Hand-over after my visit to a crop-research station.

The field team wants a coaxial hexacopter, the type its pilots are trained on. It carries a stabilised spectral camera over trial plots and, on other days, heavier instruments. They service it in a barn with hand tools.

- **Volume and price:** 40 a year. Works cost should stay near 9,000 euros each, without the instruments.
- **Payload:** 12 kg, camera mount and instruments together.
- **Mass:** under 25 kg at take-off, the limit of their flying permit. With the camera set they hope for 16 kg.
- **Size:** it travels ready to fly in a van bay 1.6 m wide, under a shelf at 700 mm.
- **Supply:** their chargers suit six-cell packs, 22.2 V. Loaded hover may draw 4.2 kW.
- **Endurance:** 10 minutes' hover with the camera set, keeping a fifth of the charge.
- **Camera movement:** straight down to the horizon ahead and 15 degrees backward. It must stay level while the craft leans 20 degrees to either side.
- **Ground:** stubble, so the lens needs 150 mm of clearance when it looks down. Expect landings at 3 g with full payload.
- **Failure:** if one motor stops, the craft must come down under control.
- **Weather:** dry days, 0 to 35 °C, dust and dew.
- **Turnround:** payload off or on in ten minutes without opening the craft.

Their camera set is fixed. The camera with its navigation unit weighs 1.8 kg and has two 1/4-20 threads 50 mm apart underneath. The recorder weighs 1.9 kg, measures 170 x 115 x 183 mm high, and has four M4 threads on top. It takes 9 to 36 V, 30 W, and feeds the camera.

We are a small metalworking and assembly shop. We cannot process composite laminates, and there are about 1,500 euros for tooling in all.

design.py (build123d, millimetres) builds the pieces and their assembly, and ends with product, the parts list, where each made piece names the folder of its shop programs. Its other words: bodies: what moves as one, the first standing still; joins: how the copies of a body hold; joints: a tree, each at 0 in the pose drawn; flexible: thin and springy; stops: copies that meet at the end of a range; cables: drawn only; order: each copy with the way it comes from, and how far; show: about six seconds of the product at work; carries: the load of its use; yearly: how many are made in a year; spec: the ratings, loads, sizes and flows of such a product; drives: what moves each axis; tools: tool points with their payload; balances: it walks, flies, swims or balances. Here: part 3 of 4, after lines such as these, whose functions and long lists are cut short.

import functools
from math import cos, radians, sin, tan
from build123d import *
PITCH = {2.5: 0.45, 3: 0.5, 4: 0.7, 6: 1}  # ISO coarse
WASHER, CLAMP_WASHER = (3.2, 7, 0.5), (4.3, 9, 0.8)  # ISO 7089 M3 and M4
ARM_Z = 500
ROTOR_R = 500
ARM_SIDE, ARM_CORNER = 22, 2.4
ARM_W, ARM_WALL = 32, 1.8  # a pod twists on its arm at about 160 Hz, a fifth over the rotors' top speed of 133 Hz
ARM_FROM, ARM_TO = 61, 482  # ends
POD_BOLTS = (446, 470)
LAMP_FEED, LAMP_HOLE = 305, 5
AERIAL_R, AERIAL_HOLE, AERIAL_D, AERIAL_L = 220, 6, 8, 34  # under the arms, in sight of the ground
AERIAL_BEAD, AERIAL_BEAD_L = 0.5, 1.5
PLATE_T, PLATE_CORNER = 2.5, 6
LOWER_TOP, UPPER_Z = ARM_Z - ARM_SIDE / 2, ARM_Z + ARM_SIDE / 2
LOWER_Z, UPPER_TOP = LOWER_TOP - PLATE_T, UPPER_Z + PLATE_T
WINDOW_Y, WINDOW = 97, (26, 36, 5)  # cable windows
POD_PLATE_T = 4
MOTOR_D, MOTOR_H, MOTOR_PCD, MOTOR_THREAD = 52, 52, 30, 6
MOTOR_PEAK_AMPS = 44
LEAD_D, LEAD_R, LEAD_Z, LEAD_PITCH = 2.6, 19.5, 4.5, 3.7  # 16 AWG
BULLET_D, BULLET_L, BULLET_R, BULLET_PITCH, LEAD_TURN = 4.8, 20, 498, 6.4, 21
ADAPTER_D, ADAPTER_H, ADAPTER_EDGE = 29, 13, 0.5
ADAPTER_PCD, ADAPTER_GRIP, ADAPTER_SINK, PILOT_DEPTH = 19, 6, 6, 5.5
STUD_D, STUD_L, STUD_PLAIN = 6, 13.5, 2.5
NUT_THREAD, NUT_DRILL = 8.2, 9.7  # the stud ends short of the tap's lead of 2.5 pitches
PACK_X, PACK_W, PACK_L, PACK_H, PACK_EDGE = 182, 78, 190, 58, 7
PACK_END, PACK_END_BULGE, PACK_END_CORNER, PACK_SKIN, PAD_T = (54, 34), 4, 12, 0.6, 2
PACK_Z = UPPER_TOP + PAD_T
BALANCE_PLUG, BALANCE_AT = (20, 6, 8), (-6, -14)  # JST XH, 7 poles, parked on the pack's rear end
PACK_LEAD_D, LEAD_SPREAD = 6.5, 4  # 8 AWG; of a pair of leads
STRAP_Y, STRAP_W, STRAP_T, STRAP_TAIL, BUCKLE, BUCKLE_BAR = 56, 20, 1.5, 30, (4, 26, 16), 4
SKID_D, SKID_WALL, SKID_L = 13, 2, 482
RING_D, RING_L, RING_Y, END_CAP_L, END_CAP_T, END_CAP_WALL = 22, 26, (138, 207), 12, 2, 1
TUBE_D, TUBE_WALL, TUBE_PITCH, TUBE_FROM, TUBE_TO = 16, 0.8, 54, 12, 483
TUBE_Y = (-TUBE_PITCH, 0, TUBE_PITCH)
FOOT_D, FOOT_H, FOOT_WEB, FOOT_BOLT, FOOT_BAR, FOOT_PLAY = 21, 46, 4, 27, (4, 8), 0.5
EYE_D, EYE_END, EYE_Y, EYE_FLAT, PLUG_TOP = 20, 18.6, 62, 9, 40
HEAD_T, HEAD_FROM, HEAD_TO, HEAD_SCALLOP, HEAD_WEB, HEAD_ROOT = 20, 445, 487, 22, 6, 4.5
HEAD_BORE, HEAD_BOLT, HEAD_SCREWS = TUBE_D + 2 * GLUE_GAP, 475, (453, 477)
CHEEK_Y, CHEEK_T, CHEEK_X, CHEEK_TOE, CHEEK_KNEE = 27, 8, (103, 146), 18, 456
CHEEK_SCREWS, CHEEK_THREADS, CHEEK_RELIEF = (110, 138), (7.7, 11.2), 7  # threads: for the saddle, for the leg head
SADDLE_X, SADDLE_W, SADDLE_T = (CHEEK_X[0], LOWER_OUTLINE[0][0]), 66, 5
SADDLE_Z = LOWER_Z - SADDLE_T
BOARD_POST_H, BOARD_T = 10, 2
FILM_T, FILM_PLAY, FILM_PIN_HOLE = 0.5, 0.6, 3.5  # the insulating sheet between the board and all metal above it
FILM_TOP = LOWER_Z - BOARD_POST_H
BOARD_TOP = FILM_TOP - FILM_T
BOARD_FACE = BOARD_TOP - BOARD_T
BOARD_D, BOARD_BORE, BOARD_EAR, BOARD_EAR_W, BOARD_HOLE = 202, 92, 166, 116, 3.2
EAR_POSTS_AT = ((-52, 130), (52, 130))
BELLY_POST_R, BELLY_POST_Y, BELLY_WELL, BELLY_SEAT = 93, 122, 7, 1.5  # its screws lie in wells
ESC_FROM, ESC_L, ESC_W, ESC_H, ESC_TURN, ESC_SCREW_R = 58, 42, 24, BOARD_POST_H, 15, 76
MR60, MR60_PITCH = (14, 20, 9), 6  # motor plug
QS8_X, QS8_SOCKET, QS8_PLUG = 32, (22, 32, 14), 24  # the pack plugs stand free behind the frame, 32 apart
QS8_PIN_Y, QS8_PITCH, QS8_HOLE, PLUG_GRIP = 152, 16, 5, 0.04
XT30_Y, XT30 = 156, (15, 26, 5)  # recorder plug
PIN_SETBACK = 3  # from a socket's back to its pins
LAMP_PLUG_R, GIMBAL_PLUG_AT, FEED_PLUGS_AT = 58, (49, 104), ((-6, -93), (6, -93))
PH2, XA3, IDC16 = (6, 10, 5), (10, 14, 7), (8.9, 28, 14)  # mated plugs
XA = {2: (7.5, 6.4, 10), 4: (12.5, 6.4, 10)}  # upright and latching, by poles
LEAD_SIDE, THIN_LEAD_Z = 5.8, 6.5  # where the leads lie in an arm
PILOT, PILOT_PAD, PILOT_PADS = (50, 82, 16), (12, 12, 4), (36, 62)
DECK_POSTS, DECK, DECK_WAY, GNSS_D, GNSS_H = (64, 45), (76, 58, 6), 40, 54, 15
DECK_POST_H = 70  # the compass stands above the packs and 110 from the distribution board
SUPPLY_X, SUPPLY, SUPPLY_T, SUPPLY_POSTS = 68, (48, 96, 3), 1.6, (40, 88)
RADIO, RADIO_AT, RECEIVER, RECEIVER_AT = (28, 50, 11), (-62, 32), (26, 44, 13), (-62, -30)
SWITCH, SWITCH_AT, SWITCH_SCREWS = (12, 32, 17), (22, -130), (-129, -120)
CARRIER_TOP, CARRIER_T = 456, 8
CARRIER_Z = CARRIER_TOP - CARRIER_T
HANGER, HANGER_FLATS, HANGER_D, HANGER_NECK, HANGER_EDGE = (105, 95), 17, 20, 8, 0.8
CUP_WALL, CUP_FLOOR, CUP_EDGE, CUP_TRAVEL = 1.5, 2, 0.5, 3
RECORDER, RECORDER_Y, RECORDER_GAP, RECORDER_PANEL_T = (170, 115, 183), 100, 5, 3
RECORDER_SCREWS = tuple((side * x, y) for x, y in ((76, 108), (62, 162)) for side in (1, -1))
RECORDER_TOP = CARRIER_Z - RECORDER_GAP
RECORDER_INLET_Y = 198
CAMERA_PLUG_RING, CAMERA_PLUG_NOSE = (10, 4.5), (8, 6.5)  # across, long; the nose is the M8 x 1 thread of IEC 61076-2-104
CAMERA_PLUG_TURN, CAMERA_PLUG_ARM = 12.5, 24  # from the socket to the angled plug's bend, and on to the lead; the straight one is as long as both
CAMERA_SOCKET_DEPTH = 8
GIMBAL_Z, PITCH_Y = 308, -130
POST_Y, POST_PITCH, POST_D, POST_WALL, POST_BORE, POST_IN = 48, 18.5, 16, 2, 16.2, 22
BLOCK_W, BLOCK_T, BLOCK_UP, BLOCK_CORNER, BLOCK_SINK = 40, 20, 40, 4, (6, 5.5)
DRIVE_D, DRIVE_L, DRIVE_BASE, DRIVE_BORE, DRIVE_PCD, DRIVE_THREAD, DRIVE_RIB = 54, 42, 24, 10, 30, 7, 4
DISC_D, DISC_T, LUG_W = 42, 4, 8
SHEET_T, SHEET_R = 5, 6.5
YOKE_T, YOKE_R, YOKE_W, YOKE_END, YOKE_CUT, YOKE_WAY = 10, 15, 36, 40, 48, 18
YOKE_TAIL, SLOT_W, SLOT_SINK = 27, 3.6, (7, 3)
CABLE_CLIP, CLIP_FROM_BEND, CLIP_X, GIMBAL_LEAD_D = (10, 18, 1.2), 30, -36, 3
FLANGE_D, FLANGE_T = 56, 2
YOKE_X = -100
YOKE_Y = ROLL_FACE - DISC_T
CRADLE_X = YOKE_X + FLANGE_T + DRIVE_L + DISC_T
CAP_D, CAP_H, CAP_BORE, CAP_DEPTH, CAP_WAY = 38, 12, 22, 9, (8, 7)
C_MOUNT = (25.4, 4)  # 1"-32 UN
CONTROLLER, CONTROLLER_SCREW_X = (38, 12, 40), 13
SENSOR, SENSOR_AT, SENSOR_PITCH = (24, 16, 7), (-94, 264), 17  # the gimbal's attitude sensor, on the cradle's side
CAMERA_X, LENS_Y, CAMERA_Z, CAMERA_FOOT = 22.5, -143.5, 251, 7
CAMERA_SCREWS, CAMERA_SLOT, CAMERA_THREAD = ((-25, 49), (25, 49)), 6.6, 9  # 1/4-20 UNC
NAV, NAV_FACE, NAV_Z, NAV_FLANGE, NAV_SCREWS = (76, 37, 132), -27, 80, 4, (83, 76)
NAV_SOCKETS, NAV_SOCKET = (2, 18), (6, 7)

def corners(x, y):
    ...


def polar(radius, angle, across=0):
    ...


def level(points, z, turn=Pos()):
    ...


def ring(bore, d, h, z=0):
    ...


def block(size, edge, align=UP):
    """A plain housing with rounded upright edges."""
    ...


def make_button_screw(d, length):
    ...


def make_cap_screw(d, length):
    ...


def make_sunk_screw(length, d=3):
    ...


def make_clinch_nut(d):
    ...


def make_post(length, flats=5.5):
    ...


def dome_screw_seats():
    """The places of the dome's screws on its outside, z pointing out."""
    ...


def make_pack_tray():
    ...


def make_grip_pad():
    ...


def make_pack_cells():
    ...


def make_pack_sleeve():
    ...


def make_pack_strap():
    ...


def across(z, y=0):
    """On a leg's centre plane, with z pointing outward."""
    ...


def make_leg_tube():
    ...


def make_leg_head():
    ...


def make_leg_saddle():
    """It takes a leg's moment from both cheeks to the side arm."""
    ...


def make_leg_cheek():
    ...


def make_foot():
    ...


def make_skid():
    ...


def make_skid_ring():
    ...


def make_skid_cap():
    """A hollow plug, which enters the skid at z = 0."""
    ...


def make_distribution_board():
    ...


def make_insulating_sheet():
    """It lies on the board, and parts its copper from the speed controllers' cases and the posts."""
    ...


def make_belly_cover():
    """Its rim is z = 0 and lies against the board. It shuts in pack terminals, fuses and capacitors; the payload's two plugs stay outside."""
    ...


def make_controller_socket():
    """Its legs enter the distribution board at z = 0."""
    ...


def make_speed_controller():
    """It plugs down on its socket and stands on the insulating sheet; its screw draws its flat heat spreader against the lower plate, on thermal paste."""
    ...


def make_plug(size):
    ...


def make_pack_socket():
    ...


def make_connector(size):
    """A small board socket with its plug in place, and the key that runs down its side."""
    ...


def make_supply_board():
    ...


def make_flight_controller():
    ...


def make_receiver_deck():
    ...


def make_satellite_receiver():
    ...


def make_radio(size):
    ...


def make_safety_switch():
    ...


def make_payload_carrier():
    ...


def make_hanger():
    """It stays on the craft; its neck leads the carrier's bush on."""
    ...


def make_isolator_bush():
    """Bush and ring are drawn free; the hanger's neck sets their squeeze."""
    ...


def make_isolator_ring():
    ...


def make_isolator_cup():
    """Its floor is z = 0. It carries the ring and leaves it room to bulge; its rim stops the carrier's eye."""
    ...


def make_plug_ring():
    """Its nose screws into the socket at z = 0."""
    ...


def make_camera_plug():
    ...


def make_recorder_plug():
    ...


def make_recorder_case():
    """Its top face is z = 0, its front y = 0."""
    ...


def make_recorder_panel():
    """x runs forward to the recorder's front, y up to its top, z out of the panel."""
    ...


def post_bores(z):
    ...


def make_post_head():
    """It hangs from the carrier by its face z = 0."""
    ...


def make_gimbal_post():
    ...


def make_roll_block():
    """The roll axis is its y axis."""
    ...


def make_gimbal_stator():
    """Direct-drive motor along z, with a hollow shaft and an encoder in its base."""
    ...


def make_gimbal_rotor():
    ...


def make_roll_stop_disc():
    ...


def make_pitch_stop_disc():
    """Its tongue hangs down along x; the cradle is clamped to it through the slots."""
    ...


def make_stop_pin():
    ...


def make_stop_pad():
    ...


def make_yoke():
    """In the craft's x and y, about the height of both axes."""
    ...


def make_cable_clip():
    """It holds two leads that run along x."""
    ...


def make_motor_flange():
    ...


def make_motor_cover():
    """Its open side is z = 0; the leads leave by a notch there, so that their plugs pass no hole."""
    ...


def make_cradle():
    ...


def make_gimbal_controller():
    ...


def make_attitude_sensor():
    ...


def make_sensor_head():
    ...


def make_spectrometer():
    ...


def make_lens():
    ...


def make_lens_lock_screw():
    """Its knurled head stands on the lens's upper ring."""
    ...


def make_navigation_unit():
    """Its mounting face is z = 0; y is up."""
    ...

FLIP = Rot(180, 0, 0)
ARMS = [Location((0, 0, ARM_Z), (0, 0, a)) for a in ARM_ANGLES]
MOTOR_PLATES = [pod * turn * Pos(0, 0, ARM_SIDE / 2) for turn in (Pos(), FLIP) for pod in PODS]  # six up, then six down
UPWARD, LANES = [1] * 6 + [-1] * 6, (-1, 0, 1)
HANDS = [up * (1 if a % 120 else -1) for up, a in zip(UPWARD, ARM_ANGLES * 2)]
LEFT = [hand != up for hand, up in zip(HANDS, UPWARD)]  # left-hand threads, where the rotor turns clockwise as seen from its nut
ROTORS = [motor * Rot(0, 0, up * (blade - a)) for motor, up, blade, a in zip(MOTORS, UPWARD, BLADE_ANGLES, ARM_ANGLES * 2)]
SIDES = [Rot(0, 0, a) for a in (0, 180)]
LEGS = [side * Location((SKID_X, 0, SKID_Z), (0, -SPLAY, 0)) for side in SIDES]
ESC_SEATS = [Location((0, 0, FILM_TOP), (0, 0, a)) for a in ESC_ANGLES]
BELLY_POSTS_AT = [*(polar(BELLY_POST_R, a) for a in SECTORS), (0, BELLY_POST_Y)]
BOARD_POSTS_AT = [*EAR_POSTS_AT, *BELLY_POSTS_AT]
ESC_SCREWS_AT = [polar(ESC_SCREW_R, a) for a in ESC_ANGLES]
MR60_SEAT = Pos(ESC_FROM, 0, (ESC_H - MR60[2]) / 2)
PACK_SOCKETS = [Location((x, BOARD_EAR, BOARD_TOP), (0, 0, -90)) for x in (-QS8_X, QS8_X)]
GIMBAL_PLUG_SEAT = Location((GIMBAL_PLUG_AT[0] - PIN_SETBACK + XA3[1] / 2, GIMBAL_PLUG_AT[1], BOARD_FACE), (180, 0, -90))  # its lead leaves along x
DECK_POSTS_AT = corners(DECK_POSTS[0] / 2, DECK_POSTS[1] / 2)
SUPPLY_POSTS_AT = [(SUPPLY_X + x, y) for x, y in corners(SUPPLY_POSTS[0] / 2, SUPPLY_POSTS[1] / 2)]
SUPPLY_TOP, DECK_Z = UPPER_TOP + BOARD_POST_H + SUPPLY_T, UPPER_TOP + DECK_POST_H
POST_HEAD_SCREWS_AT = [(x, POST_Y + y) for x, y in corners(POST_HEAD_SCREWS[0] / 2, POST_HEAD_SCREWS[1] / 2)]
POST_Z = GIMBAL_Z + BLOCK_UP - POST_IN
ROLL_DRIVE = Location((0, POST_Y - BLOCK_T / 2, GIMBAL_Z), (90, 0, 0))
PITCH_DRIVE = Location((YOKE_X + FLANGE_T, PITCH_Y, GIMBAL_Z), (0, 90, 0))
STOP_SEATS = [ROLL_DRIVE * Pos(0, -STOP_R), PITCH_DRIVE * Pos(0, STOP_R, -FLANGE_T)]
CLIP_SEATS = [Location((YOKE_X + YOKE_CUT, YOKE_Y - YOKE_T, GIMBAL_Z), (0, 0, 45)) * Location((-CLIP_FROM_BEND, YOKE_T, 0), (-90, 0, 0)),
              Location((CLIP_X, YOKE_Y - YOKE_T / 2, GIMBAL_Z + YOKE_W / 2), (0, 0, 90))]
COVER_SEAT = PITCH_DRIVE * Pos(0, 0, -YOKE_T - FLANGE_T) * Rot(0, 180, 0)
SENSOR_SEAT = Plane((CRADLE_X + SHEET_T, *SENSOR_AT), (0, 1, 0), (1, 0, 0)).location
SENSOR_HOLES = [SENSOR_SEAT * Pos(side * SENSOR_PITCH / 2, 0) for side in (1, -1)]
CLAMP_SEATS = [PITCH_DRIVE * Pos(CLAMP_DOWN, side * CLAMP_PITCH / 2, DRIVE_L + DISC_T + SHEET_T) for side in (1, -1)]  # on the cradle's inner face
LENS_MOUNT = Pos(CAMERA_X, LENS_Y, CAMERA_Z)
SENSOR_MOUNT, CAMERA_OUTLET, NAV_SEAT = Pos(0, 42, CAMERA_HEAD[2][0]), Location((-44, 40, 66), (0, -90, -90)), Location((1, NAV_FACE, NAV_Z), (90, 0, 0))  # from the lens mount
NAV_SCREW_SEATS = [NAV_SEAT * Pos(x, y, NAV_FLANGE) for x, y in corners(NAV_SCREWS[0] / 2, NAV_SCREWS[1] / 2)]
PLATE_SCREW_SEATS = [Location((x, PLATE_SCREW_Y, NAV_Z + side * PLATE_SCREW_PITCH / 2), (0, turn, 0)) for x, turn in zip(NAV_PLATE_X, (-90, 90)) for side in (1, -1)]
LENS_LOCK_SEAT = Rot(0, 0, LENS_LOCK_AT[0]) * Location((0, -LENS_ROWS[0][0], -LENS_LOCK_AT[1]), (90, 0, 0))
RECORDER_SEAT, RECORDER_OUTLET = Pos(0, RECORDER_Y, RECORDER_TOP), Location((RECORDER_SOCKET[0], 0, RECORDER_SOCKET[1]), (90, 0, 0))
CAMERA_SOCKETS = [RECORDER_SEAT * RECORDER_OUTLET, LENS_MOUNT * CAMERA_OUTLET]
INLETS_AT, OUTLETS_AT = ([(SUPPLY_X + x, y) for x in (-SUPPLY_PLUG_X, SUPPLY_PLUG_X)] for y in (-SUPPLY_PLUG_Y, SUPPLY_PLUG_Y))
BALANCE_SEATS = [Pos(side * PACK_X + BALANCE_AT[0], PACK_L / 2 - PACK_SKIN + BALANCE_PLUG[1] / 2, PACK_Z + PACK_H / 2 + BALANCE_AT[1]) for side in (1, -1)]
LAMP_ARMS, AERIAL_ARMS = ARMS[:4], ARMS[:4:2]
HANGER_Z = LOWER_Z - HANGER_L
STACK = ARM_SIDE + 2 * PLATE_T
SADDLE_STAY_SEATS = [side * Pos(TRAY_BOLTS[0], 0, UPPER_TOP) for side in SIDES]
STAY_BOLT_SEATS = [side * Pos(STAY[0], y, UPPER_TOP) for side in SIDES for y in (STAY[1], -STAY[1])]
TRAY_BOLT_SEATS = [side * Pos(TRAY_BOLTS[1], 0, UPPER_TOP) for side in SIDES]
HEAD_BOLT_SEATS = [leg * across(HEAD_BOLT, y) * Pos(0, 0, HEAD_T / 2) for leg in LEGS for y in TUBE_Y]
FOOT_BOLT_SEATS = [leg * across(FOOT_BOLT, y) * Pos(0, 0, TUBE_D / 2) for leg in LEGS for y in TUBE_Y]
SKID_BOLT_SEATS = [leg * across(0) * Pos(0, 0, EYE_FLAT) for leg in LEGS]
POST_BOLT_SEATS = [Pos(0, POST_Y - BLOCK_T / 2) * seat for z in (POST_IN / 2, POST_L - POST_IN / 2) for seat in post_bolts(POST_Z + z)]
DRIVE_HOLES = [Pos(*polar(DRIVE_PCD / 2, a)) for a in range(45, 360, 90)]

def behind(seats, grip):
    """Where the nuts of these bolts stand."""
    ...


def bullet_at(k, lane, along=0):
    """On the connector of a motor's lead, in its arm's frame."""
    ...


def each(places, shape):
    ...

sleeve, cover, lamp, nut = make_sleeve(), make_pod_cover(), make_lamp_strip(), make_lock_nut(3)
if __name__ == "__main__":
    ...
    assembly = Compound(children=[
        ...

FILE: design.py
        *each([side * Pos(0, 0, UPPER_Z) for side in SIDES], make_pack_tray()),  # Pack tray
        *each(STAY_BOLT_SEATS, make_sunk_screw(35)),  # Stay bolt
        *each(SADDLE_STAY_SEATS, make_sunk_screw(40)),  # Long stay bolt
        *each(behind(STAY_BOLT_SEATS, STACK), ring(*WASHER)),  # Stay washer
        *each(behind(STAY_BOLT_SEATS, STACK + WASHER[2]) + behind(SADDLE_STAY_SEATS, STACK + SADDLE_T), nut),  # Stay nut
        *each(TRAY_BOLT_SEATS, make_sunk_screw(30)),  # Tray bolt
        *each(behind(TRAY_BOLT_SEATS, ARM_SIDE + PLATE_T), nut),  # Tray nut
        *each([side * Pos(0, 0, UPPER_TOP) for side in SIDES], make_grip_pad()),  # Grip pad
        *each([side * Pos(PACK_X, 0, PACK_Z + PACK_H / 2) for side in SIDES], make_pack_cells()),  # Pack cells
        *each([side * Pos(PACK_X, 0, PACK_Z + PACK_H / 2) for side in SIDES], make_pack_sleeve()),  # Pack sleeve
        *each(BALANCE_SEATS, make_connector(BALANCE_PLUG)),  # Balance plug
        *each([side * Pos(PACK_X, y, UPPER_Z) for side in SIDES for y in (STRAP_Y, -STRAP_Y)], make_pack_strap()),  # Pack strap

        *each([side * Pos(0, 0, SADDLE_Z) for side in SIDES], make_leg_saddle()),  # Leg saddle
        *each([side * Location((0, y + CHEEK_T / 2, 0), (90, 0, 0)) for side in SIDES for y in (CHEEK_Y, -CHEEK_Y)], make_leg_cheek()),  # Leg cheek
        *each(level([p for x in CHEEK_SCREWS for p in corners(x, CHEEK_Y)], LOWER_TOP), make_button_screw(4, 14)),  # Cheek screw
        *each(LEGS, make_leg_head()),  # Leg head
        *each([leg * across(HEAD_SCREWS[0], y) * Pos(0, 0, HEAD_WEB - HEAD_T / 2) for leg in LEGS for y in (CHEEK_Y, -CHEEK_Y)], make_button_screw(4, 16)),  # Short leg screw
        *each([leg * across(HEAD_SCREWS[1], y) * Pos(0, 0, HEAD_T / 2) for leg in LEGS for y in (CHEEK_Y, -CHEEK_Y)], make_button_screw(4, 30)),  # Long leg screw
        *each([leg * Pos(0, y) for leg in LEGS for y in TUBE_Y], make_leg_tube()),  # Leg tube
        *each(HEAD_BOLT_SEATS, make_button_screw(3, 25)),  # Head bolt
        *each(behind(HEAD_BOLT_SEATS, HEAD_T), nut),  # Head nut
        *each(LEGS, make_foot()),  # Foot
        *each(FOOT_BOLT_SEATS, make_button_screw(3, 30)),  # Foot bolt
        *each(SKID_BOLT_SEATS, make_button_screw(3, 25)),  # Skid bolt
        *each(behind(FOOT_BOLT_SEATS, (TUBE_D + FOOT_D) / 2 + FOOT_BAR[0]) + behind(SKID_BOLT_SEATS, 2 * EYE_FLAT), nut),  # Foot nut
        *each(LEGS, make_skid()),  # Skid
        *each([leg * Pos(0, s * y) for leg in LEGS for y in RING_Y for s in (1, -1)], make_skid_ring()),  # Skid ring
        *each([leg * Location((0, s * SKID_L / 2, 0), (-90 * s, 0, 0)) for leg in LEGS for s in (1, -1)], make_skid_cap()),  # Skid cap

        Pos(0, 0, BOARD_FACE) * make_distribution_board(),  # Distribution board-1
        Pos(0, 0, BOARD_TOP) * make_insulating_sheet(),  # Insulating sheet-1
        Pos(0, 0, BOARD_FACE) * make_belly_cover(),  # Belly cover-1
        *each(level(BELLY_POSTS_AT, BOARD_FACE - BELLY_SEAT, FLIP), make_button_screw(3, 8)),  # Belly screw
        *each(level(SUPPLY_POSTS_AT, UPPER_TOP) + level(BOARD_POSTS_AT, FILM_TOP), make_post(BOARD_POST_H)),  # Board post
        *each(level(SUPPLY_POSTS_AT, UPPER_Z, FLIP) + level(SUPPLY_POSTS_AT, SUPPLY_TOP), make_button_screw(3, 6)),  # Board screw
        *each(level(EAR_POSTS_AT, BOARD_FACE, FLIP) + level(BOARD_POSTS_AT, LOWER_TOP), make_button_screw(3, 6)),  # Board screw
        *each([seat * Pos(0, 0, -FILM_T) for seat in ESC_SEATS], make_controller_socket()),  # Controller socket
        *each(ESC_SEATS, make_speed_controller()),  # Speed controller
        *each(level(ESC_SCREWS_AT, BOARD_FACE, FLIP), make_button_screw(3, 18)),  # Speed controller screw
        *each(level(ESC_SCREWS_AT, LOWER_TOP), make_clinch_nut(3)),  # Controller clinch nut
        *each([seat * MR60_SEAT for seat in ESC_SEATS], make_plug(MR60)),  # Motor plug
        *each(PACK_SOCKETS, make_pack_socket()),  # Pack socket
        *each(PACK_SOCKETS, make_plug((QS8_PLUG, *QS8_SOCKET[1:]))),  # Pack plug
        Pos(0, XT30_Y - PIN_SETBACK + XT30[1] / 2, BOARD_FACE) * FLIP * make_connector(XT30),  # Recorder connector-1
        GIMBAL_PLUG_SEAT * make_connector(XA3),  # Gimbal connector-1
        *each([arm * Location((LAMP_PLUG_R + PIN_SETBACK - PH2[1] / 2, 0, BOARD_FACE - ARM_Z), (180, 0, -90)) for arm in LAMP_ARMS], make_connector(PH2)),  # Lamp connector
        Pos(0, WINDOW_Y, BOARD_TOP) * make_connector(IDC16),  # Signal connector-1
        *each(level(FEED_PLUGS_AT, BOARD_TOP, Rot(0, 0, 90)) + level(INLETS_AT, SUPPLY_TOP), make_connector(XA[2])),  # Feed connector
        *each(level(OUTLETS_AT, SUPPLY_TOP), make_connector(XA[4])),  # Avionics connector
        Pos(SUPPLY_X, 0, SUPPLY_TOP - SUPPLY_T) * make_supply_board(),  # Supply board-1
        *each(level(corners(PILOT_PADS[0] / 2, PILOT_PADS[1] / 2), UPPER_TOP), block(PILOT_PAD, 1)),  # Gel pad
        Pos(0, 0, UPPER_TOP + PILOT_PAD[2]) * make_flight_controller(),  # Flight controller-1
        *each(level(DECK_POSTS_AT, UPPER_TOP), make_post(DECK_POST_H)),  # Deck post
        *each(level(DECK_POSTS_AT, UPPER_Z, FLIP) + level(DECK_POSTS_AT, DECK_Z + PLATE_T), make_button_screw(3, 8)),  # Deck screw
        Pos(0, 0, DECK_Z) * make_receiver_deck(),  # Receiver deck-1
        Pos(0, 0, DECK_Z + PLATE_T) * make_satellite_receiver(),  # Satellite receiver-1
        Pos(*RADIO_AT, UPPER_TOP) * make_radio(RADIO),  # Telemetry radio-1
        Pos(*RECEIVER_AT, UPPER_TOP) * make_radio(RECEIVER),  # Control receiver-1
        Pos(*SWITCH_AT, LOWER_Z) * make_safety_switch(),  # Safety switch-1
        *each(level([(SWITCH_AT[0], y) for y in SWITCH_SCREWS], LOWER_TOP), make_button_screw(2.5, 8)),  # Switch screw

        Pos(0, 0, CARRIER_Z) * make_payload_carrier(),  # Payload carrier-1
        *each(level(corners(*HANGER), HANGER_Z), make_hanger()),  # Hanger
        *each(level(corners(*HANGER), HANGER_Z), make_isolator_bush()),  # Isolator bush
        *each(level(corners(*HANGER), HANGER_Z), make_isolator_ring()),  # Isolator ring
        *each(level(corners(*HANGER), HANGER_Z), make_isolator_cup()),  # Isolator cup
        *each(level(corners(*HANGER), HANGER_Z - CUP_FLOOR, FLIP), make_button_screw(4, 10)),  # Isolator screw
        *each(level(corners(*HANGER), UPPER_TOP), make_button_screw(3, 35)),  # Hanger screw
        RECORDER_SEAT * make_recorder_case(),  # Recorder case-1
        Plane((RECORDER_PANEL_T - RECORDER[0] / 2, RECORDER_Y, RECORDER_TOP), (0, -1, 0), (-1, 0, 0)).location * make_recorder_panel(),  # Recorder panel-1
        *each(level(RECORDER_SCREWS, RECORDER_TOP), ring(4.3, 8, RECORDER_GAP)),  # Recorder spacer
        *each(level(RECORDER_SCREWS, CARRIER_TOP), make_button_screw(4, 20)),  # Recorder screw
        *each(CAMERA_SOCKETS, make_plug_ring()),  # Plug ring
        CAMERA_SOCKETS[0] * make_recorder_plug(),  # Recorder plug-1
        CAMERA_SOCKETS[1] * make_camera_plug(),  # Camera plug-1

        Pos(0, POST_Y, CARRIER_Z) * make_post_head(),  # Post head-1
        *each(level(POST_HEAD_SCREWS_AT, CARRIER_TOP), make_button_screw(4, 14)),  # Post head screw
        *each([Pos(0, POST_Y) * Pos(*p) for p in post_bores(POST_Z)], make_gimbal_post()),  # Gimbal post
        *each(POST_BOLT_SEATS, make_button_screw(3, 25)),  # Post bolt
        *each(behind(POST_BOLT_SEATS, BLOCK_T), nut),  # Post nut
        Pos(0, POST_Y, GIMBAL_Z) * make_roll_block(),  # Roll block-1
        ROLL_DRIVE * Pos(0, 0, -BLOCK_T) * FLIP * make_gimbal_controller(),  # Gimbal controller-1
        *each([ROLL_DRIVE * Pos(s * CONTROLLER_SCREW_X, 0, 1.5 - BLOCK_T - CONTROLLER[1]) * FLIP for s in (1, -1)], make_button_screw(3, 16)),  # Controller screw
        *each([ROLL_DRIVE, PITCH_DRIVE], make_gimbal_stator()),  # Gimbal stator
        *each([ROLL_DRIVE, PITCH_DRIVE], make_gimbal_rotor()),  # Gimbal rotor
        *each([ROLL_DRIVE * hole * Pos(0, 0, BLOCK_SINK[1] - BLOCK_T) * FLIP for hole in DRIVE_HOLES], make_cap_screw(3, 20)),  # Roll motor screw
        ROLL_DRIVE * Pos(0, 0, DRIVE_L) * make_roll_stop_disc(),  # Roll stop disc-1
        PITCH_DRIVE * Pos(0, 0, DRIVE_L) * make_pitch_stop_disc(),  # Pitch stop disc-1
        *each(STOP_SEATS, make_stop_pin()),  # Stop pin
        *each(STOP_SEATS, make_stop_pad()),  # Stop pad
        *each(behind(STOP_SEATS[:1], BLOCK_T), make_button_screw(4, 30)),  # Roll stop screw
        *each(behind(STOP_SEATS[1:], YOKE_T), make_button_screw(4, 20)),  # Pitch stop screw
        *each([ROLL_DRIVE * hole * Pos(0, 0, DRIVE_L + DISC_T + YOKE_T - SLOT_SINK[1]) for hole in DRIVE_HOLES], make_button_screw(3, 16)),  # Gimbal screw
        *each([PITCH_DRIVE * hole * Pos(0, 0, DRIVE_L + DISC_T) for hole in DRIVE_HOLES], make_button_screw(3, 10)),  # Pitch disc screw
        Pos(0, 0, GIMBAL_Z) * make_yoke(),  # Yoke-1
        *each(CLIP_SEATS, make_cable_clip()),  # Cable clip
        PITCH_DRIVE * Pos(0, 0, -FLANGE_T) * make_motor_flange(),  # Motor flange-1
        COVER_SEAT * make_motor_cover(),  # Motor cover-1
        COVER_SEAT * Pos(0, 0, CAP_H) * make_button_screw(3, 4),  # Cover screw-1

        *each([PITCH_DRIVE * hole * Pos(0, 0, -YOKE_T - FLANGE_T - CAP_H) * FLIP for hole in DRIVE_HOLES], make_button_screw(3, 30)),  # Pitch motor screw
        Pos() * make_cradle(),  # Cradle-1
        *each(CLAMP_SEATS, make_clinch_nut(4)),  # Cradle clinch nut
        *each(behind(CLAMP_SEATS, SHEET_T + DISC_T), ring(*CLAMP_WASHER)),  # Cradle washer
        *each(behind(CLAMP_SEATS, SHEET_T + DISC_T + CLAMP_WASHER[2]), make_button_screw(4, 12)),  # Cradle screw
        SENSOR_SEAT * make_attitude_sensor(),  # Attitude sensor-1
        *each([hole * Pos(0, 0, SENSOR[2]) for hole in SENSOR_HOLES], make_button_screw(3, 12)),  # Sensor screw
        LENS_MOUNT * make_spectrometer(),  # Spectrometer-1
        LENS_MOUNT * make_sensor_head(),  # Sensor head-1
        LENS_MOUNT * make_lens(),  # Lens-1
        LENS_MOUNT * LENS_LOCK_SEAT * make_lens_lock_screw(),  # Lens lock screw-1
        *each([LENS_MOUNT * seat for seat in PLATE_SCREW_SEATS], make_button_screw(3, 6)),  # Plate screw
        *each([LENS_MOUNT * seat for seat in level(CAMERA_SCREWS, -CAMERA_FOOT - SHEET_T, FLIP)], make_cap_screw(6.35, 12.7)),  # Camera screw
        LENS_MOUNT * NAV_SEAT * make_navigation_unit(),  # Navigation unit-1
        *each([LENS_MOUNT * NAV_SEAT * Location((x, NAV[2] / 2, NAV[1] / 2), (-90, 0, 0)) for x in NAV_SOCKETS], ring(NAV_SOCKET[0] - 2, *NAV_SOCKET)),  # Navigation socket
        *each([LENS_MOUNT * seat for seat in NAV_SCREW_SEATS], make_button_screw(3, 10)),  # Navigation screw
    ])


# ---- Product

def copies(name, count, first=1):
    return [f"{name}-{k}" for k in range(first, first + count)]


def share(name, count, k):
    """The copies that belong to the k-th of several like groups, counted from 0."""
    return copies(name, count, k * count + 1)


def made(folder, material, finish, *threads):
    return {"folder": folder, "material": material, "finish": finish, **({"threads": list(threads)} if threads else {})}


def bought(name, material, finish, grams, *threads):
    return {"bought": name, "material": material, "finish": finish, "grams": grams, **({"threads": list(threads)} if threads else {})}


def thread(d, place, length, male=False, pitch=None):
    """It runs from the place down its z axis."""
    return {"male": male, "d": d, "pitch": pitch or PITCH[d], "from": list(place.position), "to": list((place * Pos(0, 0, -length)).position)}


def c_mount(place, male=False):
    return thread(C_MOUNT[0], place, C_MOUNT[1], male, pitch=25.4 / 32)


def camera_socket(place):
    return thread(CAMERA_PLUG_NOSE[0], place, CAMERA_SOCKET_DEPTH, pitch=1)


def way(place, direction=(0, 0, 1)):
    return [round(v, 4) for v in (Location((0, 0, 0), place.orientation) * Pos(*direction)).position]


def put(names, direction=None, travel=None):
    names = [names] if isinstance(names, str) else names
    return {"put": names, "from": list(direction), "travel": travel} if direction else {"put": names}


def route(place, *points, body="frame"):
    return [[body, list((place * Pos(*p)).position), way(place, d)] for p, d in points]


def cable(d, colour, *parts):
    return {"d": d, "finish": f"{colour} silicone", "through": [point for part in parts for point in part]}


X, Y, Z, NX, NY, NZ = (1, 0, 0), (0, 1, 0), (0, 0, 1), (-1, 0, 0), (0, -1, 0), (0, 0, -1)
ALU, HARD_ALU, SHEET_ALU, BLACK = "aluminium 6061-T6", "aluminium 7075-T6", "aluminium 5052-H32", "black anodised"
STAINLESS = "stainless steel 303"
MOTOR = f"brushless outrunner motor 4120, 465 KV, 30 milliohm, 22.2 V, 28 A, {MOTOR_PEAK_AMPS} A peak, shaft 6"
DRIVE = "gimbal motor 54 x 42, direct drive, 24 V, 0.5 N m, 0.8 N m peak at 2 A, hollow shaft, with encoder"
PACK = "lithium polymer flight pack 6S 22.2 V 14 Ah 25C, with 8 AWG leads and balance lead"
NAV_UNIT = "satellite and inertial navigation unit 12 V 6 W, with inputs for an outside fix and time pulse"
CAMERA = "imaging spectrometer with sensor head and lens, 12 V 6 W"
M8_PLUG = "keyed M8 plug with screw lock, 8 poles, 1.5 A, as a pair of one angled and one straight"
RECORDER_UNIT = "data recorder 170 x 115 x 183, 9 to 36 V 30 W"
STUD_THREAD = thread(STUD_D, Pos(0, 0, ADAPTER_H + STUD_L), STUD_L - STUD_PLAIN, male=True)
FIXED_PARTS = {"Motor base": 1, "Motor stator": 1, "Motor windings": 1, "Bearing outer ring": 2}
TURNING_PARTS = {"Bearing inner ring": 2, "Motor shaft": 1, "Motor circlip": 1, "Motor can": 1, "Motor magnets": 1, "Motor cap": 1}
HUB_PARTS = {"Adapter screw": 2, "Drive pin": 2, "Propeller washer": 1}
ARM_NAMES = copies("Arm", 4) + copies("Side arm", 2)
COVER_NAMES = copies("Nose pod cover", 2) + copies("Pod cover", 4)
LAMP_NAMES = copies("Red lamp strip", 2) + copies("Blue lamp strip", 2)
PROP_NAMES = [f"Propeller {'CCW' if hand > 0 else 'CW'}-{HANDS[:k + 1].count(hand)}" for k, hand in enumerate(HANDS)]
ADAPTER_NAMES, WEDGE_NAMES, NUT_NAMES = ([f"{part} {'LH' if left else 'RH'}-{LEFT[:k + 1].count(left)}" for k, left in enumerate(LEFT)]
                                         for part in ("Propeller adapter", "Wedge washer", "Propeller nut"))
ROTOR_NAMES = [f"{level_name} rotor {k}" for level_name in ("upper", "lower") for k in range(1, 7)]
ARM_SLEEVES = [share("Root sleeve", 2, k) + share("Sleeve", 3, k) + (share("Sleeve", 2, k + 5) if k > 3 else []) for k in range(6)]
BOARD_PARTS = [*copies("Controller socket", 12), *copies("Pack socket", 2), "Signal connector-1", *copies("Feed connector", 2)]
BOARD_BACK_PARTS = [*copies("Lamp connector", 4), "Recorder connector-1", "Gimbal connector-1"]
SUPPLY_PARTS = copies("Feed connector", 2, 3) + copies("Avionics connector", 2)
SCREWS = {  # those that go into metal threads are set with medium thread locker
    "ISO7380 M2.5x8": ["Switch screw"], "ISO7380 M3x4": ["Cover screw"], "ISO7380 M3x6": ["Dome screw", "Board screw", "Plate screw"], "ISO7380 M3x8": ["Deck screw", "Belly screw"],
    "ISO7380 M3x10": ["Navigation screw", "Pitch disc screw"], "ISO7380 M3x12": ["Sensor screw"], "ISO7380 M3x16": ["Controller screw", "Gimbal screw"],
    "ISO7380 M3x18": ["Speed controller screw"], "ISO7380 M3x25": ["Skid bolt", "Head bolt", "Post bolt"], "ISO7380 M3x30": ["Pitch motor screw", "Foot bolt"],
    "ISO7380 M3x35": ["Pod bolt", "Hanger screw"], "ISO7380 M4x10": ["Motor screw", "Isolator screw"], "ISO7380 M4x12": ["Cradle screw"], "ISO7380 M4x14": ["Cheek screw", "Post head screw"],
    "ISO7380 M4x16": ["Short leg screw"], "ISO7380 M4x20": ["Pitch stop screw", "Recorder screw"], "ISO7380 M4x30": ["Long leg screw", "Roll stop screw"],
    "ISO7380 M4x35": ["Root bolt"], "ISO7380 M4x40": ["Saddle bolt"],
    "ISO10642 M3x30": ["Tray bolt"], "ISO10642 M3x35": ["Stay bolt"], "ISO10642 M3x40": ["Long stay bolt"],
    "ISO4762 M3x12": ["Adapter screw"], "ISO4762 M3x20": ["Roll motor screw"], "TAPPING 2.9x9.5": ["Cleat screw"], "ISO7089 M3": ["Stay washer"], "ISO7089 M4": ["Cradle washer"],
    "ISO10511 M3": ["Pod nut", "Stay nut", "Tray nut", "Foot nut", "Head nut", "Post nut"], "ISO10511 M4": ["Root nut"]}
BRIGHT_SCREWS = ("Foot bolt", "Skid bolt", "Foot nut", "Cover screw")


def parts(table, k):
    return [name for piece, count in table.items() for name in share(piece, count, k)]


def motor_lead(k, lane):
    """From the windings out into the cover's nose, and back between the motor plates to its connector."""
    up, y, z, back = UPWARD[k], lane * LEAD_PITCH, ARM_SIDE / 2 + POD_PLATE_T + LEAD_Z, BULLET_PITCH / 2
    turn, bend, fan = ROTOR_R + LEAD_TURN, (z - back) / 2, lane * (BULLET_PITCH - LEAD_PITCH) / 4
    return cable(LEAD_D, "black", route(
        ARMS[k % 6], ((ROTOR_R + LEAD_R, y, up * z), X), ((turn, y, up * z), X), ((turn + bend, y + fan, up * (z - bend)), (0, fan / 5, -up)),
        ((turn, y + 4 * fan, up * back), NX), (bullet_at(k, lane, BULLET_L), NX), (bullet_at(k, lane, BULLET_L / 2), NX)))


def arm_lead(k, lane):
    """From the connector in the pod through the arm, beside its sleeves, and down the well to the plug."""
    up, y = UPWARD[k], lane * LEAD_PITCH
    side = up * LEAD_SIDE
    return cable(LEAD_D, "black",
                 route(ARMS[k % 6], (bullet_at(k, lane, BULLET_L / 2), NX), (bullet_at(k, lane), NX), ((POD_BOLTS[1] + 5, side, -y), NX), ((ARM_FROM - 14, side, -y), NX),
                       ((32, up * (7.5 + 0.8 * y), -9 - y / 2), (0, up * 0.15 * (1 + lane), -1))),
                 route(ESC_SEATS[k], ((ESC_FROM - MR60[0], up * lane * MR60_PITCH, ESC_H / 2), X)))


def lamp_lead(arm):
    """From under the board up between two motor plugs, and along the arm."""
    mouth, low = LAMP_PLUG_R + PIN_SETBACK - PH2[1], BOARD_FACE - PH2[2] / 2 - ARM_Z
    return cable(1.6, "red", route(arm, ((mouth, 0, low), NX), ((BOARD_BORE / 2 - 5, 0, low + 9), Z), ((BOARD_BORE / 2 - 5, 0, low + 14), Z), ((ARM_FROM - 2, LEAD_SIDE, -THIN_LEAD_Z), X),
                                   ((AERIAL_R + 10, LEAD_SIDE, -THIN_LEAD_Z), X), ((LAMP_FEED - 8, 0, -3), X), ((LAMP_FEED, 0, -ARM_SIDE / 2), NZ)))


def aerial_lead(arm, at, size):
    """A coaxial lead along the arm, up through the upper plate and into the end of its radio."""
    end = 1 if at[1] > 0 else -1
    face = at[1] + end * size[1] / 2
    return cable(1.8, "black",
                 route(arm, ((AERIAL_R, 0, -ARM_SIDE / 2 + ARM_WALL + AERIAL_BEAD_L), Z), ((AERIAL_R - 10, 0, 2), NX), ((AERIAL_R - 50, LEAD_SIDE, THIN_LEAD_Z), NX), ((ARM_FROM - 2, LEAD_SIDE, THIN_LEAD_Z), NX)),
                 route(Pos(), ((end * 10, end * 42, ARM_Z + THIN_LEAD_Z), (-end, end * 0.5, 0)), ((-8 + end * 2, end * 62, UPPER_TOP), (-0.4, end * 0.8, 0.6)),
                       ((-40, face + end * 18, UPPER_TOP + 6), NX), ((at[0], face, UPPER_TOP + 6), (0, -end, 0))))


def pack_lead(k, pole):
    """From plug k under the rear arm to its pack; pole 1 is plus."""
    side = (-1, 1)[k]
    outer, sag = -side * pole * LEAD_SPREAD, (461, 476)[k]
    return cable(PACK_LEAD_D, "red" if pole > 0 else "black", route(PACK_SOCKETS[k], ((-QS8_PLUG, pole * QS8_PITCH / 2, QS8_SOCKET[2] / 2), NX)),
                 route(Pos(), ((side * 68, 222 + outer, sag + 8), (side, 0, -0.25)), ((side * 108, 218 + outer, sag + side * outer / 2), (side, -0.1, 0)),
                       ((side * (146 + outer), 200 + outer, ARM_Z - 4), (side * 0.5, -0.6, 1)), ((side * (PACK_X + outer), PACK_L / 2 - PACK_SKIN, PACK_Z + PACK_H / 2 + 10), NY)))


def balance_lead(seat):
    half, high = BALANCE_PLUG[1] / 2, BALANCE_PLUG[2]
    return cable(2, "white", route(seat, ((0, 0, high), Z), ((0, 5, high + 10), (0, 0.3, 1)), ((-14, 8, high + 18), NX), ((-22, -half, high + 18), NY)))


def gimbal_lead(up, start, end):
    """Out of the pitch motor's cover, along the yoke through its clip, and in a slack loop past the roll motor."""
    out, z, clipped = YOKE_X - YOKE_T - CAP_WAY[1] + 2.5, GIMBAL_Z + up, CABLE_CLIP[2] + GIMBAL_LEAD_D / 2
    return cable(GIMBAL_LEAD_D, "black", start,
                 route(Pos(), ((out + 10, PITCH_Y, z), NX), ((out, PITCH_Y + 10, z), Y), ((out, YOKE_Y - YOKE_T - YOKE_CUT - 6, z), Y), body="yoke"),
                 route(CLIP_SEATS[0], *(((x, -up, clipped), X) for x in (-5, 5)), body="yoke"), route(Pos(), *end))


PILOT_Z = UPPER_TOP + PILOT_PAD[2] + PILOT[2] / 2
PLUG_Z = SUPPLY_TOP + XA[2][2]
CONTROLLER_Y = POST_Y + BLOCK_T / 2 + CONTROLLER[1] / 2
# Rails
#   22.2 V, 120 A in hover as drawn, 190 A with the full payload, 530 A briefly: both packs in parallel, each by a pair of 8 AWG leads, a QS8
#     anti-spark plug (95 A in loaded hover, 265 A briefly) and its own 200 A of fuses, to the distribution board. There every capacitor lies behind a fuse,
#     and each load has its own: the twelve speed controllers (60 A), the recorder (5 A), the gimbal controller (3 A), the two feeds of the supply board
#     (2 A each) and the four lamp strips (0.5 A).
#   5 V, 3 A, twice: each converter of the supply board has its own fuse, feed lead, and lead to one of the flight controller's two supply inputs.
#     Receivers, radio and safety switch hang on the flight controller. The recorder feeds camera and navigation unit by the camera lead.
# The packs are bare flight packs, which must never cut out in the air: they are balanced on the charger, and in flight the controller watches
#   their voltage (supply board) and the charge drawn (the speed controllers report their currents on their signal lines).
# Each rotor motor: three 16 AWG leads, by bullet connectors in its pod, through its arm to the MR60 plug of its speed controller,
#   which needs no encoder. The twelve throttle signals come from the flight controller by the 16-core lead and the distribution board's tracks.
#   In loaded hover the controllers lose some 110 W into lower plate and arms, which run about 35 K over the air.
#   Each then chops 10.6 A rms, and has two hybrid polymer capacitors of 330 uF beside its socket: they carry under 2 A each, and bear 2.4 A at 24 kHz.
# Both boards are coated. The distribution board lies between the insulating sheet and the belly cover, so that no live metal is open.
# Each gimbal motor and its encoder, and the attitude sensor on the cradle: one lead each to the gimbal controller, whose tilt signal comes with its supply.
# The navigation unit's aerial sockets stay free: it takes fix and time pulse from the satellite receiver, by the 16-core lead, the recorder's
#   lead and the camera lead.
# The safety switch, on its own lead to the flight controller, blocks all motor outputs; the two pack plugs are the hard isolation.
# A lead of several cores is drawn as one cable, and most plugs of the bought units are not drawn apart from them
CABLES = [
    *(lead(k, lane) for lead in (motor_lead, arm_lead) for k in range(12) for lane in LANES),
    *(lamp_lead(arm) for arm in LAMP_ARMS),
    *(pack_lead(k, pole) for k in range(2) for pole in (1, -1)),
    *(balance_lead(seat) for seat in BALANCE_SEATS),
    aerial_lead(AERIAL_ARMS[0], RECEIVER_AT, RECEIVER), aerial_lead(AERIAL_ARMS[1], RADIO_AT, RADIO),
    cable(4, "grey", route(Pos(), ((0, WINDOW_Y, BOARD_TOP + IDC16[2]), Z), ((0, WINDOW_Y, UPPER_Z - 2), Z), ((0, WINDOW_Y - 20, PILOT_Z + 2), NY), ((0, PILOT[1] / 2, PILOT_Z), NY))),
    *(cable(2.5, "red", route(Pos(), ((x, y, BOARD_TOP + XA[2][2]), Z), ((x, y, UPPER_TOP + 8), Z), (((x + inlet[0]) / 2, (y + inlet[1]) / 2, PLUG_Z + 22), (1, 0.75, 0)), ((*inlet, PLUG_Z), NZ)))
      for (x, y), inlet in zip(FEED_PLUGS_AT, INLETS_AT)),
    *(cable(2.5, "red", route(Pos(), ((*outlet, PLUG_Z), Z), ((outlet[0] - 14, y, PLUG_Z + 16), (-1, 0.7, 0)), ((x + 12, y + 6, PILOT_Z + 8), (-1, -0.1, -0.7)), ((x, PILOT[1] / 2, PILOT_Z), NY)))
      for outlet, (x, y) in zip(OUTLETS_AT, ((17, 54), (9, 62)))),
    cable(2, "black", route(Pos(), ((SWITCH_AT[0], SWITCH_AT[1] + SWITCH[1] / 2, LOWER_Z - 6), Y), ((12, -106, LOWER_Z - 6), NX), ((0, -106, ARM_Z - 6), Z), ((0, -100, UPPER_TOP + 4), (0, 0.6, 1)),
                            ((0, -80, PILOT_Z), Y), ((0, -PILOT[1] / 2, PILOT_Z), Y))),
    cable(2.5, "black", route(Pos(), ((0, GNSS_D / 2, DECK_Z + PLATE_T + 5), Y), ((0, 36, DECK_Z + PLATE_T + 5), Y), ((-6, 58, DECK_Z - 25), NZ), ((-12, PILOT[1] / 2, PILOT_Z), NY))),
    cable(3, "black", route(Pos(), ((RADIO_AT[0] + RADIO[0] / 2, 11, UPPER_TOP + 6), X), ((-PILOT[0] / 2, 11, PILOT_Z), X))),
    cable(3, "black", route(Pos(), ((RECEIVER_AT[0] + RECEIVER[0] / 2, -12, UPPER_TOP + 7), X), ((-PILOT[0] / 2, -12, PILOT_Z), X))),
    cable(4, "black", route(Pos(), ((0, XT30_Y - PIN_SETBACK + XT30[1], BOARD_FACE - XT30[2] / 2), Y), ((0, RECORDER_INLET_Y, RECORDER_TOP + 3), NZ))),
    cable(3, "black", route(GIMBAL_PLUG_SEAT, ((0, XA3[1] / 2, XA3[2] / 2), Y)),
          route(Pos(), ((80, 88, BOARD_FACE - 5), NY), ((78, 66, CARRIER_TOP - 4), (-0.2, -0.2, -1)), ((34, CONTROLLER_Y + 6, 390), (-0.7, 0, -1)), ((0, CONTROLLER_Y + 3, GIMBAL_Z + CONTROLLER[2] / 2), NZ))),
    cable(3, "black", route(Pos(), ((0, POST_Y - BLOCK_T / 2, GIMBAL_Z - 7.3), Y), ((0, POST_Y + BLOCK_T / 2, GIMBAL_Z - 7.3), Y))),
    gimbal_lead(-1.6, route(Pos(), ((YOKE_X + FLANGE_T, PITCH_Y, GIMBAL_Z - 1.6), NX), body="yoke"),
                (((-60, 30, GIMBAL_Z - 24), (-0.1, 1, 0)), ((-CONTROLLER[0] / 2, CONTROLLER_Y, GIMBAL_Z - 8), X))),
    gimbal_lead(1.6, route(SENSOR_SEAT, ((0, SENSOR[1] / 2, SENSOR[2] / 2), Y), body="camera") +
                route(Pos(), ((CRADLE_X + 14, PITCH_Y + 11, GIMBAL_Z - 9), (0, -1, 1)), ((CRADLE_X, PITCH_Y, GIMBAL_Z + 1.6), NX), body="camera"),
                (((-62, 32, GIMBAL_Z - 16), (-0.1, 1, 0)), ((-CONTROLLER[0] / 2, CONTROLLER_Y, GIMBAL_Z + 4), X))),
    cable(GIMBAL_LEAD_D, "black", route(CAMERA_SOCKETS[1], ((0, CAMERA_PLUG_ARM, CAMERA_PLUG_TURN), Y), body="camera"),
          route(Pos(), ((CLIP_X, PITCH_Y + 46, GIMBAL_Z + 62), Y), body="camera"), route(Pos(), ((CLIP_X, -42, GIMBAL_Z + 28), (0, 1, -0.8)), body="yoke"),
          route(CLIP_SEATS[1], *(((x, 0, CABLE_CLIP[2] + GIMBAL_LEAD_D / 2), X) for x in (-5, 5)), body="yoke"),
          route(Pos(), ((CLIP_X - 14, 26, GIMBAL_Z + 58), (-0.2, 1, 0.2))), route(CAMERA_SOCKETS[0], ((0, 0, CAMERA_PLUG_TURN + CAMERA_PLUG_ARM), NZ))),
    cable(3, "black", route(LENS_MOUNT, ((-28, NAV_FACE - 16, NAV_Z - NAV[2] / 2), NZ), ((-42, -24, -12), (-1, 1.2, 0)), ((-56, -7, 0), Z), body="camera")),
]

# The leads are laid in each arm before its pod is closed, and plugged as their sockets come in.
ORDER = []
for k, plate in enumerate(MOTOR_PLATES):
    ORDER.append({"group": f"motor {k + 1}", "steps": [
        put(f"Motor plate-{k + 1}"), put(parts(FIXED_PARTS | TURNING_PARTS, k), way(plate), 20), put(share("Motor screw", 4, k), way(plate, NZ), 20)]})
for k in range(6):
    ORDER.append({"group": f"arm {k + 1}", "steps": [
        put(ARM_NAMES[k]), put(ARM_SLEEVES[k], Z, 30), *(put(name, way(ARMS[k], out), 10) for name, out in zip(share("Arm grommet", 2, k), (NX, X))),
        *([put(LAMP_NAMES[k], NZ, 10)] if k < 4 else []), *([put(f"Aerial-{k // 2 + 1}", NZ, 10)] if ARMS[k] in AERIAL_ARMS else []), put(f"@motor {k + 7}", NZ, 30), put(COVER_NAMES[k], Z, 50),
        put(share("Bullet connector", 3, k + 6) + share("Bullet connector", 3, k), Z, 30),
        put(f"@motor {k + 1}", Z, 30), put(share("Pod bolt", 3, k), Z, 40), put(share("Pod nut", 3, k), NZ, 10)]})
for k, leg in enumerate(LEGS):
    out, inward, up = way(leg, X), way(leg, NX), way(leg)
    rings, caps = share("Skid ring", 4, k), share("Skid cap", 2, k)
    ORDER.append({"group": f"leg {k + 1}", "steps": [
        put(f"Foot-{k + 1}"), put(f"Skid-{k + 1}", Y, SKID_L), put(f"Skid bolt-{k + 1}", out, 30), put(f"Foot nut-{k + 7}", inward, 10),
        *(put(name, way(leg, (Y, NY)[j % 2]), 130) for j, name in enumerate(rings + caps)),
        put(share("Leg tube", 3, k), up, 40), put(share("Foot bolt", 3, k), out, 35), put(share("Foot nut", 3, k), inward, 10),
        put(f"Leg head-{k + 1}", up, 45), put(share("Head bolt", 3, k), out, 35), put(share("Head nut", 3, k), inward, 10)]})
for k, rotor in enumerate(ROTORS):
    ORDER.append({"group": f"adapter {k + 1}", "steps": [put(ADAPTER_NAMES[k]), put(share("Drive pin", 2, k), way(rotor), 10)]})
DOME_SCREW_WAYS = [way(seat) for seat in dome_screw_seats()]
ORDER += [
    {"group": "supply", "steps": [put("Supply board-1"), put(SUPPLY_PARTS, Z, 10)]},
    {"group": "deck", "steps": [
        put("Upper plate-1"), put(copies("Dome cleat", 4) + copies("Window grommet", 2, 3), Z, 10), put(copies("Cleat screw", 4), NZ, 15),
        *(put(f"Cleat insert-{k + 1}", out, 10) for k, out in enumerate(DOME_SCREW_WAYS)),
        put(copies("Board post", 4) + copies("Deck post", 4), Z, 10), put(copies("Board screw", 4) + copies("Deck screw", 4), NZ, 12)]},
    {"group": "distributor", "steps": [put("Distribution board-1"), put(BOARD_PARTS, Z, 10), put(BOARD_BACK_PARTS, NZ, 10),
                                       put("Insulating sheet-1", Z, 20), put(copies("Speed controller", 12), Z, 10)]},
    {"group": "camera", "steps": [
        put(["Spectrometer-1", "Sensor head-1", "Lens-1", "Lens lock screw-1"]), put(copies("Plate screw", 2), NX, 10), put(copies("Plate screw", 2, 3), X, 10),
        put(["Navigation unit-1", *copies("Navigation socket", 2)], NY, 10), put(copies("Navigation screw", 4), NY, 45),
        put(["Camera plug-1", "Plug ring-2"], NX, 8)]},
    {"group": "cradle", "steps": [put("Cradle-1"), put([*copies("Cradle clinch nut", 2), "Attitude sensor-1"], X, 10), put(copies("Sensor screw", 2), X, 15)]},
    {"group": "gimbal", "steps": [
        put("Roll block-1"), put(copies("Gimbal post", 2), Z, 30), put("Post head-1", Z, 30), put(copies("Post bolt", 4), NY, 28), put(copies("Post nut", 4), Y, 10),
        put(["Gimbal stator-1", "Gimbal rotor-1"], NY, 10), put(copies("Roll motor screw", 4), Y, 25),
        put("Stop pin-1", NY, 10), put("Roll stop screw-1", Y, 35), put("Stop pad-1", NY, 10), put("Roll stop disc-1", NY, 10),
        put("Yoke-1", NY, 10), *(put(f"Cable clip-{k + 1}", way(seat), 10) for k, seat in enumerate(CLIP_SEATS)), put(copies("Gimbal screw", 4), NY, 20),
        put("Motor flange-1", X, 10), put(["Gimbal stator-2", "Gimbal rotor-2"], X, 10), put("Motor cover-1", NX, 10), put([*copies("Pitch motor screw", 4), "Cover screw-1"], NX, 35),
        put("Stop pin-2", X, 10), put("Pitch stop screw-1", NX, 25), put("Stop pad-2", X, 10), put("Pitch stop disc-1", X, 10),
        put(copies("Pitch disc screw", 4), X, 14), put("@cradle", X, 10), put(copies("Cradle washer", 2), NX, 10), put(copies("Cradle screw", 2), NX, 16),
        put("@camera", NY, 130), put(copies("Camera screw", 2), NZ, 18), put("Gimbal controller-1", Y, 10), put(copies("Controller screw", 2), Y, 20)]},
    {"group": "payload", "steps": [
        put("Payload carrier-1"), put(copies("Isolator bush", 4), Z, 15), put("@gimbal", NZ, 20), put(copies("Post head screw", 4), Z, 18),
        put(copies("Recorder spacer", 4), NZ, 15), put(["Recorder case-1", "Recorder panel-1"], NZ, 20), put(copies("Recorder screw", 4), Z, 30), put(["Recorder plug-1", "Plug ring-1"], NY, 8)]},
    put("Lower plate-1"), put(copies("Window grommet", 2) + copies("Controller clinch nut", 12), Z, 10), put(copies("Root clinch nut", 6) + copies("Leg saddle", 2), NZ, 10),
    put(copies("Leg cheek", 4), NZ, 10), put(copies("Cheek screw", 8), Z, 18),
    put([*copies("Board post", 7, 5), "Safety switch-1"], NZ, 10), put(copies("Board screw", 7, 11) + copies("Switch screw", 2), Z, 12),
    put(copies("End panel", 2) + copies("Spacer", 8), Z, 30), put([f"@arm {k + 1}" for k in range(6)], Z, 30),
    put("@deck", Z, 20), put(copies("Root bolt", 10) + copies("Saddle bolt", 2), Z, 45), put(copies("Root nut", 6), NZ, 10),
    put(copies("Pack tray", 2), Z, 10), put(copies("Stay bolt", 4) + copies("Long stay bolt", 2) + copies("Tray bolt", 2), Z, 45),
    put(copies("Stay washer", 4), NZ, 10), put(copies("Stay nut", 6) + copies("Tray nut", 2), NZ, 10), put(copies("Grip pad", 2), Z, 10),
    put("@distributor", NZ, 30), put(copies("Speed controller screw", 12) + copies("Board screw", 2, 9), NZ, 22),
    *({"put": [f"Motor plug-{k + 1}"], "path": [way(seat, (-23, 0, 0)), (0, 0, -50)]} for k, seat in enumerate(ESC_SEATS)),
    put("Belly cover-1", NZ, 30), put(copies("Belly screw", 5), NZ, 22),
    *(step for k, leg in enumerate(LEGS) for step in (
        put(f"@leg {k + 1}", way(leg, X), 30), put(share("Short leg screw", 2, k) + share("Long leg screw", 2, k), way(leg, X), 35))),
    put(copies("Hanger", 4), NZ, 10), put(copies("Hanger screw", 4), Z, 40),
    put(copies("Gel pad", 4), Z, 10), put("Flight controller-1", Z, 80), put("Receiver deck-1", Z, 10), put(copies("Deck screw", 4, 5), Z, 12),
    put(["Satellite receiver-1", "Telemetry radio-1", "Control receiver-1"], Z, 20), put("@supply", Z, 10), put(copies("Board screw", 4, 5), Z, 12),
    put("Dome-1", Z, 100), *(put(f"Dome screw-{k + 1}", out, 10) for k, out in enumerate(DOME_SCREW_WAYS)),
    # The payload goes on and off from below, by four screws and two plugs, with the craft closed
    put("@payload", NZ, 60), put(copies("Isolator ring", 4), NZ, 14),
    *({"put": [f"Isolator cup-{k}"], "path": [(0, 0, -12), (x, 0, 0)]} for k, (x, _) in enumerate(corners(*HANGER), 1)), put(copies("Isolator screw", 4), NZ, 14),
    *(step for first, out in ((0, Z), (6, NZ)) for step in (
        put([f"@adapter {first + k + 1}" for k in range(6)], out, 10), put(copies("Adapter screw", 12, 2 * first + 1), out, 25),
        put(PROP_NAMES[first:first + 6], out, 15), put(copies("Propeller washer", 6, first + 1), out, 10),
        put(WEDGE_NAMES[first:first + 6], out, 10), put(NUT_NAMES[first:first + 6], out, 10))),
    *(put([f"Pack cells-{k}", f"Pack sleeve-{k}", f"Balance plug-{k}"], Z, 20) for k in (1, 2)), {"put": copies("Pack strap", 4), "in_place": "threaded"},
    *(put(f"Pack plug-{k + 1}", way(place, NX), 12) for k, place in enumerate(PACK_SOCKETS)),
]


def spin(turns, seconds, **gimbal):
    return {"move": {**{name: 360 * turns for name in ROTOR_NAMES}, **{f"camera {axis}": angle for axis, angle in gimbal.items()}}, "seconds": seconds, "steady": True}


product = {
    "name": "Coaxial hexacopter for heavy payloads, with a stabilised spectral camera",
    "yearly": 40,
    "balances": True,
    "pieces": {
        "Lower plate": made("lower_plate", ALU, BLACK),
        "Upper plate": made("upper_plate", ALU, BLACK),
        "End panel": made("end_panel", "ASA", "black plastic"),
        "Arm": made("arm", ALU, BLACK),
        "Side arm": made("side_arm", HARD_ALU, BLACK),
        "Root sleeve": made("root_sleeve", ALU, BLACK),
        "Sleeve": made("sleeve", ALU, BLACK),
        "Spacer": made("spacer", ALU, BLACK),
        "Motor plate": made("motor_plate", ALU, BLACK),
        "Nose pod cover": made("pod_cover", "PA12", "#ff5a0a plastic"),
        "Pod cover": made("pod_cover", "PA12", "black plastic"),
        "Propeller adapter RH": made("propeller_adapter_rh", HARD_ALU, "aluminium", STUD_THREAD),
        "Propeller adapter LH": made("propeller_adapter_lh", HARD_ALU, "aluminium", STUD_THREAD | {"left": True}),
        "Propeller nut RH": made("propeller_nut_rh", STAINLESS, "stainless steel", thread(STUD_D, FLIP, NUT_THREAD)),
        "Propeller nut LH": made("propeller_nut_lh", STAINLESS, "stainless steel", thread(STUD_D, FLIP, NUT_THREAD) | {"left": True}),
        "Dome": made("dome", "ASA", "black plastic"),
        "Dome cleat": made("dome_cleat", "PA12", "black plastic"),
        "Pack tray": made("pack_tray", ALU, BLACK),
        "Grip pad": made("grip_pad", "rubber EPDM", "black rubber"),
        "Leg saddle": made("leg_saddle", HARD_ALU, BLACK),
        "Leg cheek": made("leg_cheek", ALU, BLACK),
        "Leg head": made("leg_head", ALU, BLACK),
        "Leg tube": made("leg_tube", HARD_ALU, BLACK),
        "Foot": made("foot", "PA12", "black plastic"),
        "Skid": made("skid", HARD_ALU, BLACK),
        "Distribution board": made("distribution_board", "FR4", "black plastic"),
        "Insulating sheet": made("insulating_sheet", "PC V0", "black plastic"),
        "Belly cover": made("belly_cover", "PA12", "black plastic"),
        "Supply board": made("supply_board", "FR4", "green plastic"),
        "Receiver deck": made("receiver_deck", "ASA", "black plastic"),
        "Payload carrier": made("payload_carrier", ALU, BLACK),
        "Hanger": made("hanger", ALU, BLACK),
        "Isolator cup": made("isolator_cup", ALU, BLACK),
        "Post head": made("post_head", ALU, BLACK),
        "Gimbal post": made("gimbal_post", ALU, BLACK),
        "Roll block": made("roll_block", ALU, BLACK),
        "Roll stop disc": made("roll_stop_disc", ALU, BLACK),
        "Pitch stop disc": made("pitch_stop_disc", ALU, BLACK),
        "Stop pin": made("stop_pin", ALU, BLACK),
        "Yoke": made("yoke", SHEET_ALU, BLACK),
        "Cradle": made("cradle", SHEET_ALU, BLACK),
        "Motor flange": made("motor_flange", ALU, "aluminium"),
        "Motor cover": made("motor_cover", ALU, BLACK),

        "Motor base": bought(MOTOR, "aluminium", "aluminium", 30, *(thread(4, Pos(*polar(MOTOR_PCD / 2, a)) * FLIP, MOTOR_THREAD) for a in range(45, 360, 90))),
        "Motor stator": bought(MOTOR, "silicon steel", "steel", 68),
        "Motor windings": bought(MOTOR, "copper", "copper", 36),
        "Bearing outer ring": bought(MOTOR, "bearing steel", "steel", 2.6),
        "Bearing inner ring": bought(MOTOR, "bearing steel", "steel", 1.3),
        "Motor shaft": bought(MOTOR, "hardened steel", "steel", 12),
        "Motor circlip": bought(MOTOR, "stainless spring steel", "steel", 0.2),
        "Motor can": bought(MOTOR, "steel", "black paint", 48),
        "Motor magnets": bought(MOTOR, "neodymium", "nickel", 36),
        "Motor cap": bought(MOTOR, "aluminium", "aluminium", 24, *(thread(3, Pos(0, s * ADAPTER_PCD / 2, MOTOR_H), 8) for s in (1, -1))),
        "Propeller CCW": bought("carbon propeller 16 x 5.4 inch, balanced, counter-clockwise", "carbon fibre", "black plastic", 28),
        "Propeller CW": bought("carbon propeller 16 x 5.4 inch, balanced, clockwise", "carbon fibre", "black plastic", 28),
        "Propeller washer": bought("aluminium propeller washer 6.4 x 18 x 2.5, with two holes 12 apart", "aluminium", "aluminium", 1.4),
        "Wedge washer RH": bought("sprung wedge-locking washer pair M6, 6.3 x 10.8 x 1.8", "hardened steel", "zinc steel", 0.8),
        "Wedge washer LH": bought("sprung wedge-locking washer pair M6, 6.3 x 10.8 x 1.8, for a left-hand thread", "hardened steel", "zinc steel", 0.8),
        "Drive pin": {"bought": "ISO2338 3x10"},
        "Root clinch nut": {"bought": "CLINCH M4"},
        "Cradle clinch nut": {"bought": "CLINCH M4"},
        "Controller clinch nut": {"bought": "CLINCH M3"},
        "Cleat insert": {"bought": "INSERT M3x5.7"},
        "Red lamp strip": bought("LED strip 24 V 1 W, red, self-adhesive", "polyimide", "#ff1408 plastic", 2),
